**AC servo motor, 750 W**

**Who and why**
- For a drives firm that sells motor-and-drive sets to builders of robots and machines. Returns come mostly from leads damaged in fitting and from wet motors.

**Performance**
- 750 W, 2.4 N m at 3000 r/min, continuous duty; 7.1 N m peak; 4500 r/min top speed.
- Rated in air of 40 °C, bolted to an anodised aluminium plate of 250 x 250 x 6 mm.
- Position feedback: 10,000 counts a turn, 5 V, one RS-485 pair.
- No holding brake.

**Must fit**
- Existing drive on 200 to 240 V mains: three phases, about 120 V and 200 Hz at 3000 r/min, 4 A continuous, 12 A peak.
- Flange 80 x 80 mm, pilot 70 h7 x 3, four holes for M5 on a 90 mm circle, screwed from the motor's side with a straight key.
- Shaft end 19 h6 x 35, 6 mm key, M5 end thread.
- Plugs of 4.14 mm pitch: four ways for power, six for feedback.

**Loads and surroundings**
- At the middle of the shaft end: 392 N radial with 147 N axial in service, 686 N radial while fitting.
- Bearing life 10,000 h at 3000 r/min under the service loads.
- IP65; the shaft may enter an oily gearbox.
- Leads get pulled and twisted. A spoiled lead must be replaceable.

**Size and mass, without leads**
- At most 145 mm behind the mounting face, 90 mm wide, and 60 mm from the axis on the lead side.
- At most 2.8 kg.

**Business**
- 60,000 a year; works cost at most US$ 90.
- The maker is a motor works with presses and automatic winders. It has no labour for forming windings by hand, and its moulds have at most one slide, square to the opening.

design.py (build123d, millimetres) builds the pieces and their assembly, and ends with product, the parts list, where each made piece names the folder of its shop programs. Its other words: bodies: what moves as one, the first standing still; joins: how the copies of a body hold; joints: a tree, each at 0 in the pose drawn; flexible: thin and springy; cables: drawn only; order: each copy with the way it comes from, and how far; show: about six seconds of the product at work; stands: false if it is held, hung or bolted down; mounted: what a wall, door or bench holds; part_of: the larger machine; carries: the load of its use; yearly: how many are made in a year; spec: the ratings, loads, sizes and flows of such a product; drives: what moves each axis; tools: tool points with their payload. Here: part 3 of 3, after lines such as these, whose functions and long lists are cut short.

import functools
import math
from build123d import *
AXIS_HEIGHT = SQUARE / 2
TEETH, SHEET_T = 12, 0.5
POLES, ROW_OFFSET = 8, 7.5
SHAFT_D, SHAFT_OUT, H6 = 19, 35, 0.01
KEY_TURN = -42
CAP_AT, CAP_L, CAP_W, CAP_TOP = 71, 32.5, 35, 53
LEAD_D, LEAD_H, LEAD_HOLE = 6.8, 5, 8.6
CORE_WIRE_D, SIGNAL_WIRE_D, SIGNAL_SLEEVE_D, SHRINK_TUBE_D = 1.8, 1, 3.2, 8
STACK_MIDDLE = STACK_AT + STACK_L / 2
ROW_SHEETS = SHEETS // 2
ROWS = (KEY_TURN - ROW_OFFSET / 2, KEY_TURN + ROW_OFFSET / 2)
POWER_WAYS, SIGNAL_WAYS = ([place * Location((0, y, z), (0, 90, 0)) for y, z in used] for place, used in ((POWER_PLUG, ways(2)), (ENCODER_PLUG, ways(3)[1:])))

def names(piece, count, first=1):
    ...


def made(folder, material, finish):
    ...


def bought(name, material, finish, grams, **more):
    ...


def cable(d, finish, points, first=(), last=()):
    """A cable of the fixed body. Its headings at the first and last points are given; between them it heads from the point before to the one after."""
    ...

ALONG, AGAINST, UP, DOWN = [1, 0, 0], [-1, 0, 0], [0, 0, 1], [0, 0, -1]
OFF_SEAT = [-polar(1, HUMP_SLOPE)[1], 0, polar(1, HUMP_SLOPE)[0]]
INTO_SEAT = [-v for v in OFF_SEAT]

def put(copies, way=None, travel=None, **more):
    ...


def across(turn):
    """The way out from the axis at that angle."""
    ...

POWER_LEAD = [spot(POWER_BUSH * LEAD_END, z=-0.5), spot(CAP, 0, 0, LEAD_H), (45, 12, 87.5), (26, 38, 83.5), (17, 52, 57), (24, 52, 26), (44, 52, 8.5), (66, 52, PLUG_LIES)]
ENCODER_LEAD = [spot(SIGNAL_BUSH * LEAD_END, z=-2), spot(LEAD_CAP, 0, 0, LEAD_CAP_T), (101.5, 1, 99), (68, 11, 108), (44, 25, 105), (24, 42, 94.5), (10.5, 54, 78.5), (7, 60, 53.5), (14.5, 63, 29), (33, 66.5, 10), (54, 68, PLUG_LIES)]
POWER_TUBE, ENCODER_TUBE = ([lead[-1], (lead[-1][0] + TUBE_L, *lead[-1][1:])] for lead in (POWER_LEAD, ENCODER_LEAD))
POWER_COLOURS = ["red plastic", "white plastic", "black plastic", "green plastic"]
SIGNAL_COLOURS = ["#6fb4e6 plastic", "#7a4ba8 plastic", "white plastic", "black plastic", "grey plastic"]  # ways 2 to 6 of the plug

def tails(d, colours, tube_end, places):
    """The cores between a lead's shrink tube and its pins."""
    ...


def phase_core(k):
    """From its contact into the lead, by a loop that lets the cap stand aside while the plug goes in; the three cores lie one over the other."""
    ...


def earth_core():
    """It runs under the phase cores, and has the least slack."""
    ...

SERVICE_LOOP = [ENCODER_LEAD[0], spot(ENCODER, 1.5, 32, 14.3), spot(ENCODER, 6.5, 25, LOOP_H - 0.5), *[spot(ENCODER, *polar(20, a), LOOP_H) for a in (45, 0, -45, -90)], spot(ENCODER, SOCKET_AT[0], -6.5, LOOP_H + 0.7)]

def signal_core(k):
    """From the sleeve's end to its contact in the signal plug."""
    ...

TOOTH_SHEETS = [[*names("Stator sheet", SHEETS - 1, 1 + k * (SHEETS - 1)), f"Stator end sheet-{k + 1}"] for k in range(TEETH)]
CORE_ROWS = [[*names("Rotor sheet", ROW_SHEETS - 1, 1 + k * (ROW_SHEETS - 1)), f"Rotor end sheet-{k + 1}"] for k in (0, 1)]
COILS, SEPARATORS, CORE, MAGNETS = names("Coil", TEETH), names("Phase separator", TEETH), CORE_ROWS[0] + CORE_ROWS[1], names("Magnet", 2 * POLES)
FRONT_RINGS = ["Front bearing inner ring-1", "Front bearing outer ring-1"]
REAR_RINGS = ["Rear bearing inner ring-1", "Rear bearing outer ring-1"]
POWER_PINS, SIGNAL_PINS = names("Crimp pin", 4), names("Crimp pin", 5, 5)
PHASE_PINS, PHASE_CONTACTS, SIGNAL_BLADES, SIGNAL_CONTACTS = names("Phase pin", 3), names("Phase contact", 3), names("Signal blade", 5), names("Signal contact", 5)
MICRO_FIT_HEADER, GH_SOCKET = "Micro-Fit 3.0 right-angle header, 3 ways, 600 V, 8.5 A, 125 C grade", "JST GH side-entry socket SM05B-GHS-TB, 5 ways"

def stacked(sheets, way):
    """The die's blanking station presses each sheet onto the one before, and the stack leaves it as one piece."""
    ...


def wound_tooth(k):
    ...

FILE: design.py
product = {
    "name": "AC servo motor, 750 W, 80 mm flange",
    "yearly": 60000,
    "part_of": "robot or machine axis",
    "stands": False,
    "mounted": ["Front flange-1"],
    "pieces": {
        "Frame": made("frame", "aluminium 6063-T6", "anodised aluminium"),
        "Front flange": made("front_flange", "aluminium A380", "cast aluminium"),
        "Rear bracket": made("rear_bracket", "aluminium A380", "cast aluminium"),

        "Bearing retainer": made("bearing_retainer", "structural steel S355", "zinc steel"),
        "Stator sheet": made("stator_sheet", "electrical steel M400-50A", "steel"),
        "Stator end sheet": made("stator_end_sheet", "electrical steel M400-50A", "steel"),
        "Slot liner": made("slot_liner", "PET", "white plastic"),
        "Phase separator": made("phase_separator", "PET", "white plastic"),
        "Tooth end cap": made("tooth_end_cap", "PBT-GF30 V0", "#e6dcc0 plastic"),
        "Coil": {**made("coil", "copper", "copper"), "flexible": True},
        "Connection board": made("connection_board", "FR4", "green plastic"),
        "Shaft": made("shaft", "steel C45", "bright steel"),
        "Rotor sheet": made("rotor_sheet", "electrical steel M400-50A", "steel"),
        "Rotor end sheet": made("rotor_end_sheet", "electrical steel M400-50A", "steel"),
        "Balance plate": made("balance_plate", "brass C260", "brass"),
        "Disc hub": made("disc_hub", "aluminium 6061-T6", "aluminium"),
        "Encoder base": made("encoder_base", "PPS-GF40", "#4a4038 plastic"),
        "Dust ring": made("dust_ring", "PBT-GF30", "black plastic"),
        "Detector board": made("detector_board", "FR4", "green plastic"),
        "Encoder board": made("encoder_board", "FR4", "green plastic"),
        "Encoder cover": made("encoder_cover", "PBT-GF30 V0", "#262426 plastic"),
        "Encoder lead cap": made("encoder_lead_cap", "PBT-GF30 V0", "#262426 plastic"),
        "Power lead cap": made("power_lead_cap", "PBT-GF30 V0", "#262426 plastic"),
        "Lead keeper": made("lead_keeper", "PBT-GF30 V0", "#262426 plastic"),
        "Cover gasket": made("cover_gasket", "foam", "#e8e4d4 rubber"),
        "Cap gasket": made("cap_gasket", "foam", "#e8e4d4 rubber"),
        "Lead cap gasket": made("lead_cap_gasket", "foam", "black rubber"),
        "Lead bush": made("lead_bush", "rubber NBR", "black rubber"),
        "Front bearing inner ring": {"bought": "BEARING 6004"},
        "Front bearing outer ring": {"bought": "BEARING 6004"},
        "Rear bearing inner ring": {"bought": "BEARING 6002"},
        "Rear bearing outer ring": {"bought": "BEARING 6002"},
        "Oil seal": bought("rotary shaft seal 20 x 30 x 4, nbr", "rubber NBR", "black rubber", 4),
        "Wave washer": bought("wave spring washer for bearing 6004, 41.6 x 35 x 0.5, 75 N", "spring steel", "bright steel", 1.6, flexible=True),
        "Circlip": bought("shaft circlip DIN 471 15 x 1, groove 14.3 x 1.1", "spring steel", "blackened spring steel", 0.7),
        "Key": bought("square-ended parallel key DIN6885 B 6 x 6 x 22, steel C45", "steel C45", "bright steel", 6.2),
        "Magnet": bought("sintered NdFeB arc magnet N45SH, 15 x 23.5 x 3, nickel plated", "neodymium", "nickel", 7),
        "Magnet band": bought("resin-impregnated glass banding tape, 0.2 thick", "glass fibre", "clear", 2.4),
        "Stator resin": bought("filled epoxy moulding resin, class F", "resin", "#b8862d plastic", 42),
        "Sealant bead": bought("liquid gasket sealant, oil resistant", "resin", "#7a3a2a plastic", 0.2),
        "Code disc": bought("chrome on glass code disc 33.2 x 16 x 1 with a flat, iC-PT 33-2500 pattern: 2500 lines at R14.5, index and 4 pole-pair tracks", "glass", "clear", 1.7),
        "Emitter": bought("infrared point-source LED with collimating lens, 3 mm, 850 nm, 50 mA", "plastic", "clear", 0.15),
        "Board link": bought("raised pin header 1 x 10, 1.27 mm pitch, 6.4 mm high", "brass", "black plastic", 0.25),
        "Link socket": bought("socket strip 1 x 10, 1.27 mm pitch, 4.3 mm high", "phosphor bronze", "black plastic", 0.13),
        "Phase header": bought(MICRO_FIT_HEADER, "PBT-GF30 V0", "black plastic", 0.5),
        "Phase pin": bought(MICRO_FIT_HEADER, "brass", "tin", 0.05),
        "Phase plug": bought("Micro-Fit 3.0 receptacle housing with latch, 3 ways, 600 V, 125 C grade", "PBT V0", "black plastic", 0.5),
        "Phase contact": bought("Micro-Fit 3.0 female crimp terminal, 0.75 mm2, 8.5 A, 125 C grade", "phosphor bronze", "tin", 0.1),
        "Signal socket": bought(GH_SOCKET, "PA6", "#f1eee0 plastic", 0.1),
        "Signal blade": bought(GH_SOCKET, "phosphor bronze", "tin", 0.005),
        "Signal plug": bought("JST GH plug housing GHR-05V-S, 5 ways", "PA6", "#f1eee0 plastic", 0.1),
        "Signal contact": bought("JST GH crimp terminal SSHL-002T-P0.2", "phosphor bronze", "tin", 0.02),
        "Lead ferrule": bought("crimp flange for a 6.8 mm cable, 12.4 x 9.6, barrel 8.2 x 3", "brass", "brass", 1),
        "Earth lug": bought("bare crimp ring terminal 1.25 mm2, M3", "copper, tinned", "tin", 0.45),
        "Power plug": bought("Mini-Universal Mate-N-Lok plug housing, 4 ways, 600 V, 9 A", "PA6", "#f1eee0 plastic", 1.5),
        "Encoder plug": bought("Mini-Universal Mate-N-Lok plug housing, 6 ways", "PA6", "#f1eee0 plastic", 2.1),
        "Crimp pin": bought("Mini-Universal Mate-N-Lok crimp pin, 9 A", "brass", "tin", 0.2),
        "Rating label": bought("self-adhesive polyester label 18.5 x 23.5", "PET", "white plastic", 0.06),
        "Caution label": bought("self-adhesive polyester label 34 x 13.5", "PET", "white plastic", 0.06),
        "Heat label": bought("self-adhesive polyester label, triangle 15", "PET", "yellow plastic", 0.02),
        # The machine screws carry a locking patch
        "Tie screw": {"bought": "ISO4762 M4x12", "finish": "blackened steel"},
        "Cover screw": {"bought": "ISO7045 M3x35", "finish": "blackened steel"},
        "Cap screw": {"bought": "ISO7045 M3x10", "finish": "blackened steel"},
        "Lead cap screw": {"bought": "TAPPING 2.2x13", "finish": "blackened steel"},
        "Retainer screw": {"bought": "ISO10642 M3x16"},
        "Base screw": {"bought": "ISO7045 M3x8"},
        "Earth screw": {"bought": "ISO7045 M3x5"},
        "Board screw": {"bought": "TAPPING 2.2x6.5"},
        "Set screw": {"bought": "ISO4026 M3x4"},
        "Base washer": {"bought": "ISO7089 M3"},
        "Earth washer": {"bought": "DIN137 M3"},
        "Cap washer": bought("nylon sealing washer 3.1 x 6 x 0.5", "PA6", "black plastic", 0.01),
        "Seal washer": {"bought": "NYLON M2", "finish": "black plastic"},
    },
    "bodies": {
        "stator": ["Frame-1"],
        "rotor": ["Shaft-1", "Key-1", *CORE, *MAGNETS, "Magnet band-1", *names("Balance plate", 2), FRONT_RINGS[0], REAR_RINGS[0], "Circlip-1", "Disc hub-1", "Set screw-1", "Code disc-1"],
    },
    "joints": [{"name": "shaft", "type": "hinge", "on": "stator", "moves": "rotor", "at": [STACK_MIDDLE, 0, AXIS_HEIGHT], "axis": ALONG}],
    "drives": [{"joint": "shaft", "by": [COILS[0], MAGNETS[0]], "rated": 2.4, "peak": 7.1, "speed": 27000, "brake": False}],
    "tools": [{"on": "Shaft-1", "at": [-SHAFT_OUT / 2, 0, AXIS_HEIGHT], "payload_kg": 40}],
    "joins": [
        *[[a, b, "crimp"] for stack in (*TOOTH_SHEETS, *CORE_ROWS) for a, b in zip(stack, stack[1:])],  # by their half-sheared pegs
        *[[part, "Connection board-1", "solder"] for part in (*COILS, *PHASE_PINS)],
        # The resin bonds every sheet
        *[["Stator resin-1", held, "glue"] for held in (*[sheets[0] for sheets in TOOTH_SHEETS], *COILS, *SEPARATORS, *names("Slot liner", 2 * TEETH), *names("Tooth end cap", 2 * TEETH), "Connection board-1")],
        # The moulded stator is shrunk into the frame at 150 C, on its key, with a heat-conducting retaining compound round the resin
        ["Stator resin-1", "Frame-1", "glue"],
        *[[tight, "Shaft-1", "press"] for tight in (*CORE, *names("Balance plate", 2), FRONT_RINGS[0], REAR_RINGS[0], "Key-1")],
        *[[magnet, CORE_ROWS[k // POLES][ROW_SHEETS // 2], "glue"] for k, magnet in enumerate(MAGNETS)],
        *[["Magnet band-1", magnet, "tie"] for magnet in (MAGNETS[0], MAGNETS[POLES])],
        *[[plate, row[0], "glue"] for plate, row in zip(names("Balance plate", 2), CORE_ROWS)],
        # The tie screws hold the ends on; the glue is a film of flange sealant that parts again
        *[[end, "Frame-1", "glue"] for end in ("Front flange-1", "Rear bracket-1")],
        ["Circlip-1", "Shaft-1", "snap"],
        ["Oil seal-1", "Front flange-1", "press"],
        ["Phase plug-1", "Phase header-1", "snap"],
        ["Signal plug-1", "Signal socket-1", "press"],  # its latch's barb isn't drawn
        ["Sealant bead-1", "Rear bracket-1", "glue"],
        ["Lead bush-1", "Encoder lead cap-1", "press"], ["Lead bush-2", "Power lead cap-1", "press"],
        # An elastic UV cement (modulus about 20 MPa, for 125 C), in the flange's step only: the disc's bore stays dry, so that the warm hub can grow in it
        ["Code disc-1", "Disc hub-1", "glue"],
        ["Detector board-1", "Encoder base-1", "glue"],
        ["Dust ring-1", "Encoder board-1", "glue"],
        *[[a, b, "solder"] for a, b in (("Board link-1", "Detector board-1"), ("Link socket-1", "Encoder board-1"), ("Emitter-1", "Encoder board-1"))],
        *[[blade, "Encoder board-1", "solder"] for blade in SIGNAL_BLADES],
        # The pins latch in their housings by lances, which aren't drawn
        *[[pin, housing, "press"] for housing, pins in (("Power plug-1", POWER_PINS), ("Encoder plug-1", SIGNAL_PINS), ("Phase plug-1", PHASE_CONTACTS), ("Signal plug-1", SIGNAL_CONTACTS)) for pin in pins],
        *[[film, "Encoder cover-1", "glue"] for film in names("Rating label", 2)],
        *[[film, "Frame-1", "glue"] for film in ("Caution label-1", "Heat label-1")],
    ],
    # Supply, from a servo drive in the machine's cabinet (200 to 240 V mains, 1.3 kVA). The breaker, the current limit and the
    # overload trip are the drive's, and a contactor before it is the emergency stop:
    #   U, V, W   120 V, 4 A, 12 A at peak torque: power plug 1 red, 2 white, 3 black, 0.75 mm2 in ETFE -> phase plug -> connection board -> 4 coils a phase, in star
    #   earth     power plug 4 green, 0.75 mm2 in ETFE -> earth lug on the frame
    #   +5 V, 0 V 0.1 A: encoder plug 4 white, 5 black -> signal plug -> encoder board -> board link -> detector board, whose regulator feeds the emitter
    #   PS, /PS   RS-485 pair to the drive's encoder input: encoder plug 2 light blue, 3 purple; shield on 6
    "cables": [
        cable(LEAD_D, "#222224 rubber", POWER_LEAD, [AGAINST, AGAINST], [ALONG]),
        cable(LEAD_D, "#222224 rubber", ENCODER_LEAD, [OFF_SEAT, OFF_SEAT], [ALONG]),
        *[cable(SHRINK_TUBE_D, "black plastic", ends) for ends in (POWER_TUBE, ENCODER_TUBE)],
        *[phase_core(k) for k in range(3)],
        earth_core(),
        cable(SIGNAL_SLEEVE_D, "black plastic", SERVICE_LOOP, [INTO_SEAT], [UP]),
        *[signal_core(k) for k in range(5)],
        *tails(CORE_WIRE_D, POWER_COLOURS, POWER_TUBE[1], POWER_WAYS),
        *tails(SIGNAL_WIRE_D, SIGNAL_COLOURS, ENCODER_TUBE[1], SIGNAL_WAYS),
    ],
    # The leads have no steps: each comes with its cap, bush and ferrule threaded on and its inner plug fitted
    "order": [
        put("Frame-1"),
        {"group": "wound stator", "steps": [
            wound_tooth(0), put("@tooth 1"),
            *[step for k in range(1, TEETH) for step in (wound_tooth(k), put(f"@tooth {k + 1}", ALONG, 72))],
            put(SEPARATORS, ALONG, 72),
            {"group": "ring board", "steps": [put("Connection board-1"), put(["Phase header-1", *PHASE_PINS], ALONG, 10)]},
            put("@ring board", ALONG, 10),
            put("Stator resin-1", in_place="poured")]},
        put("@wound stator", ALONG, 85),
        {"group": "rotor", "steps": [
            put("Shaft-1"), put("Balance plate-1", ALONG, 95),
            {"group": "front row", "steps": stacked(CORE_ROWS[0], AGAINST)}, put("@front row", ALONG, 95),
            {"group": "rear row", "steps": stacked(CORE_ROWS[1], ALONG)}, put("@rear row", ALONG, 70),
            *[put(magnet, across(ROWS[k // POLES] + 360 / POLES * k), 10) for k, magnet in enumerate(MAGNETS)],
            put("Balance plate-2", ALONG, 50), put("Magnet band-1", in_place="wound"),
            put(FRONT_RINGS, AGAINST, 60), put("Bearing retainer-1", ALONG, 30), put(REAR_RINGS, ALONG, 30), put("Circlip-1", ALONG, 20),
            put("Rear bracket-1", ALONG, 30), put(names("Retainer screw", 3), ALONG, 20)]},
        put("@rotor", ALONG, 140),
        put(names("Tie screw", 4, 5), ALONG, 15),
        {"group": "front end", "steps": [put("Front flange-1"), put("Wave washer-1", ALONG, 20)]},
        put("@front end", AGAINST, 60),
        put(names("Tie screw", 4), AGAINST, 20),
        put("Oil seal-1", AGAINST, 40),
        {"group": "read head", "steps": [
            put("Encoder base-1"),
            {"group": "detector", "steps": [put("Detector board-1"), put("Board link-1", ALONG, 10)]},
            put("@detector", ALONG, 20)]},
        put("@read head", ALONG, 20),
        put(names("Base washer", 2), ALONG, 12), put(names("Base screw", 2), ALONG, 12),
        put("Disc hub-1", ALONG, 20),
        put("Set screw-1", across(KEY_TURN), 6),
        # The shaft is turned under a camera, and the disc is pushed about in its cement until the track runs true within 0.005; then the cement is cured
        put("Code disc-1", ALONG, 12),
        {"group": "main board", "steps": [put("Encoder board-1"), put(["Signal socket-1", *SIGNAL_BLADES], ALONG, 8), put(["Emitter-1", "Link socket-1"], AGAINST, 8), put("Dust ring-1", AGAINST, 15)]},
        put("@main board", ALONG, 20),
        put(names("Board screw", 4), ALONG, 10),
        put("Cover gasket-1", ALONG, 25),
        # The signal plug passes the hump's hole as the cap goes on, and is pushed home while the cover stands off
        {"group": "cover", "steps": [
            put("Encoder cover-1"), put("Lead cap gasket-1", OFF_SEAT, 12),
            {"group": "encoder cap", "steps": [put("Encoder lead cap-1"), put("Lead bush-1", INTO_SEAT, 10), put("Lead ferrule-1", INTO_SEAT, 10)]},
            put("@encoder cap", OFF_SEAT, 12),
            put(names("Seal washer", 2), OFF_SEAT, 5), put(names("Lead cap screw", 2), OFF_SEAT, 14)]},
        {"group": "signal plug", "steps": [put("Signal plug-1"), *[put(contact, DOWN, 6) for contact in SIGNAL_CONTACTS]]},
        put("@signal plug", DOWN, 5),
        put("@cover", ALONG, 25),
        put(names("Cover screw", 4), ALONG, 40),
        put("Cap gasket-1", UP, 10),
        {"group": "power cap", "steps": [
            put("Power lead cap-1"), {"put": ["Lead bush-2"], "path": [[8, 0, 0], [0, 0, -15]]}, {"put": ["Lead ferrule-2"], "path": [[8, 0, 0], [0, 0, -15]]}, put("Lead keeper-1", DOWN, 15)]},
        put("Earth lug-1", UP, 10), put("Earth washer-1", UP, 10), put("Earth screw-1", UP, 10),
        {"group": "phase plug", "steps": [put("Phase plug-1"), put(PHASE_CONTACTS, UP, 15)]},
        put("@phase plug", UP, 15),
        put("@power cap", UP, 15),
        put(names("Cap washer", 2), UP, 10), put(names("Cap screw", 2), UP, 20),
        put("Sealant bead-1", in_place="poured"),
        put("Power plug-1", UP, 15), put(POWER_PINS, AGAINST, 25),
        put("Encoder plug-1", UP, 15), put(SIGNAL_PINS, AGAINST, 25),
        put(["Rating label-1", "Caution label-1"], [0, -1, 0], 5),
        put(["Rating label-2", "Heat label-1"], [0, 1, 0], 5),
        put("Key-1", across(KEY_TURN), 10),
    ],
    "carries": [{"on": ["Shaft-1"], "newtons": 392}, {"on": ["Shaft-1"], "newtons": 147, "way": ALONG}],
    "show": [{"move": {"shaft": 720}, "seconds": 2}, {"move": {"shaft": 630}, "seconds": 0.6}, {"move": {"shaft": 540}, "seconds": 0.6}, {"move": {"shaft": -360}, "seconds": 2}, {"move": {"shaft": 0}, "seconds": 1}],
    "spec": {
        "grams": 2600, "size": [None, None, CAP_TOP + AXIS_HEIGHT], "volts": 120, "watts": 750, "ip": 65,
        "mates": [["Front flange-1", "PCD 90"], ["Shaft-1", "M5"]],
        "loads": [{"joint": "shaft", "newton_metres": 7.1}, {"on": "Shaft-1", "newtons": 686, "way": [0, 0, -1], "at": [-SHAFT_OUT / 2, 0, AXIS_HEIGHT]}],
    },
}
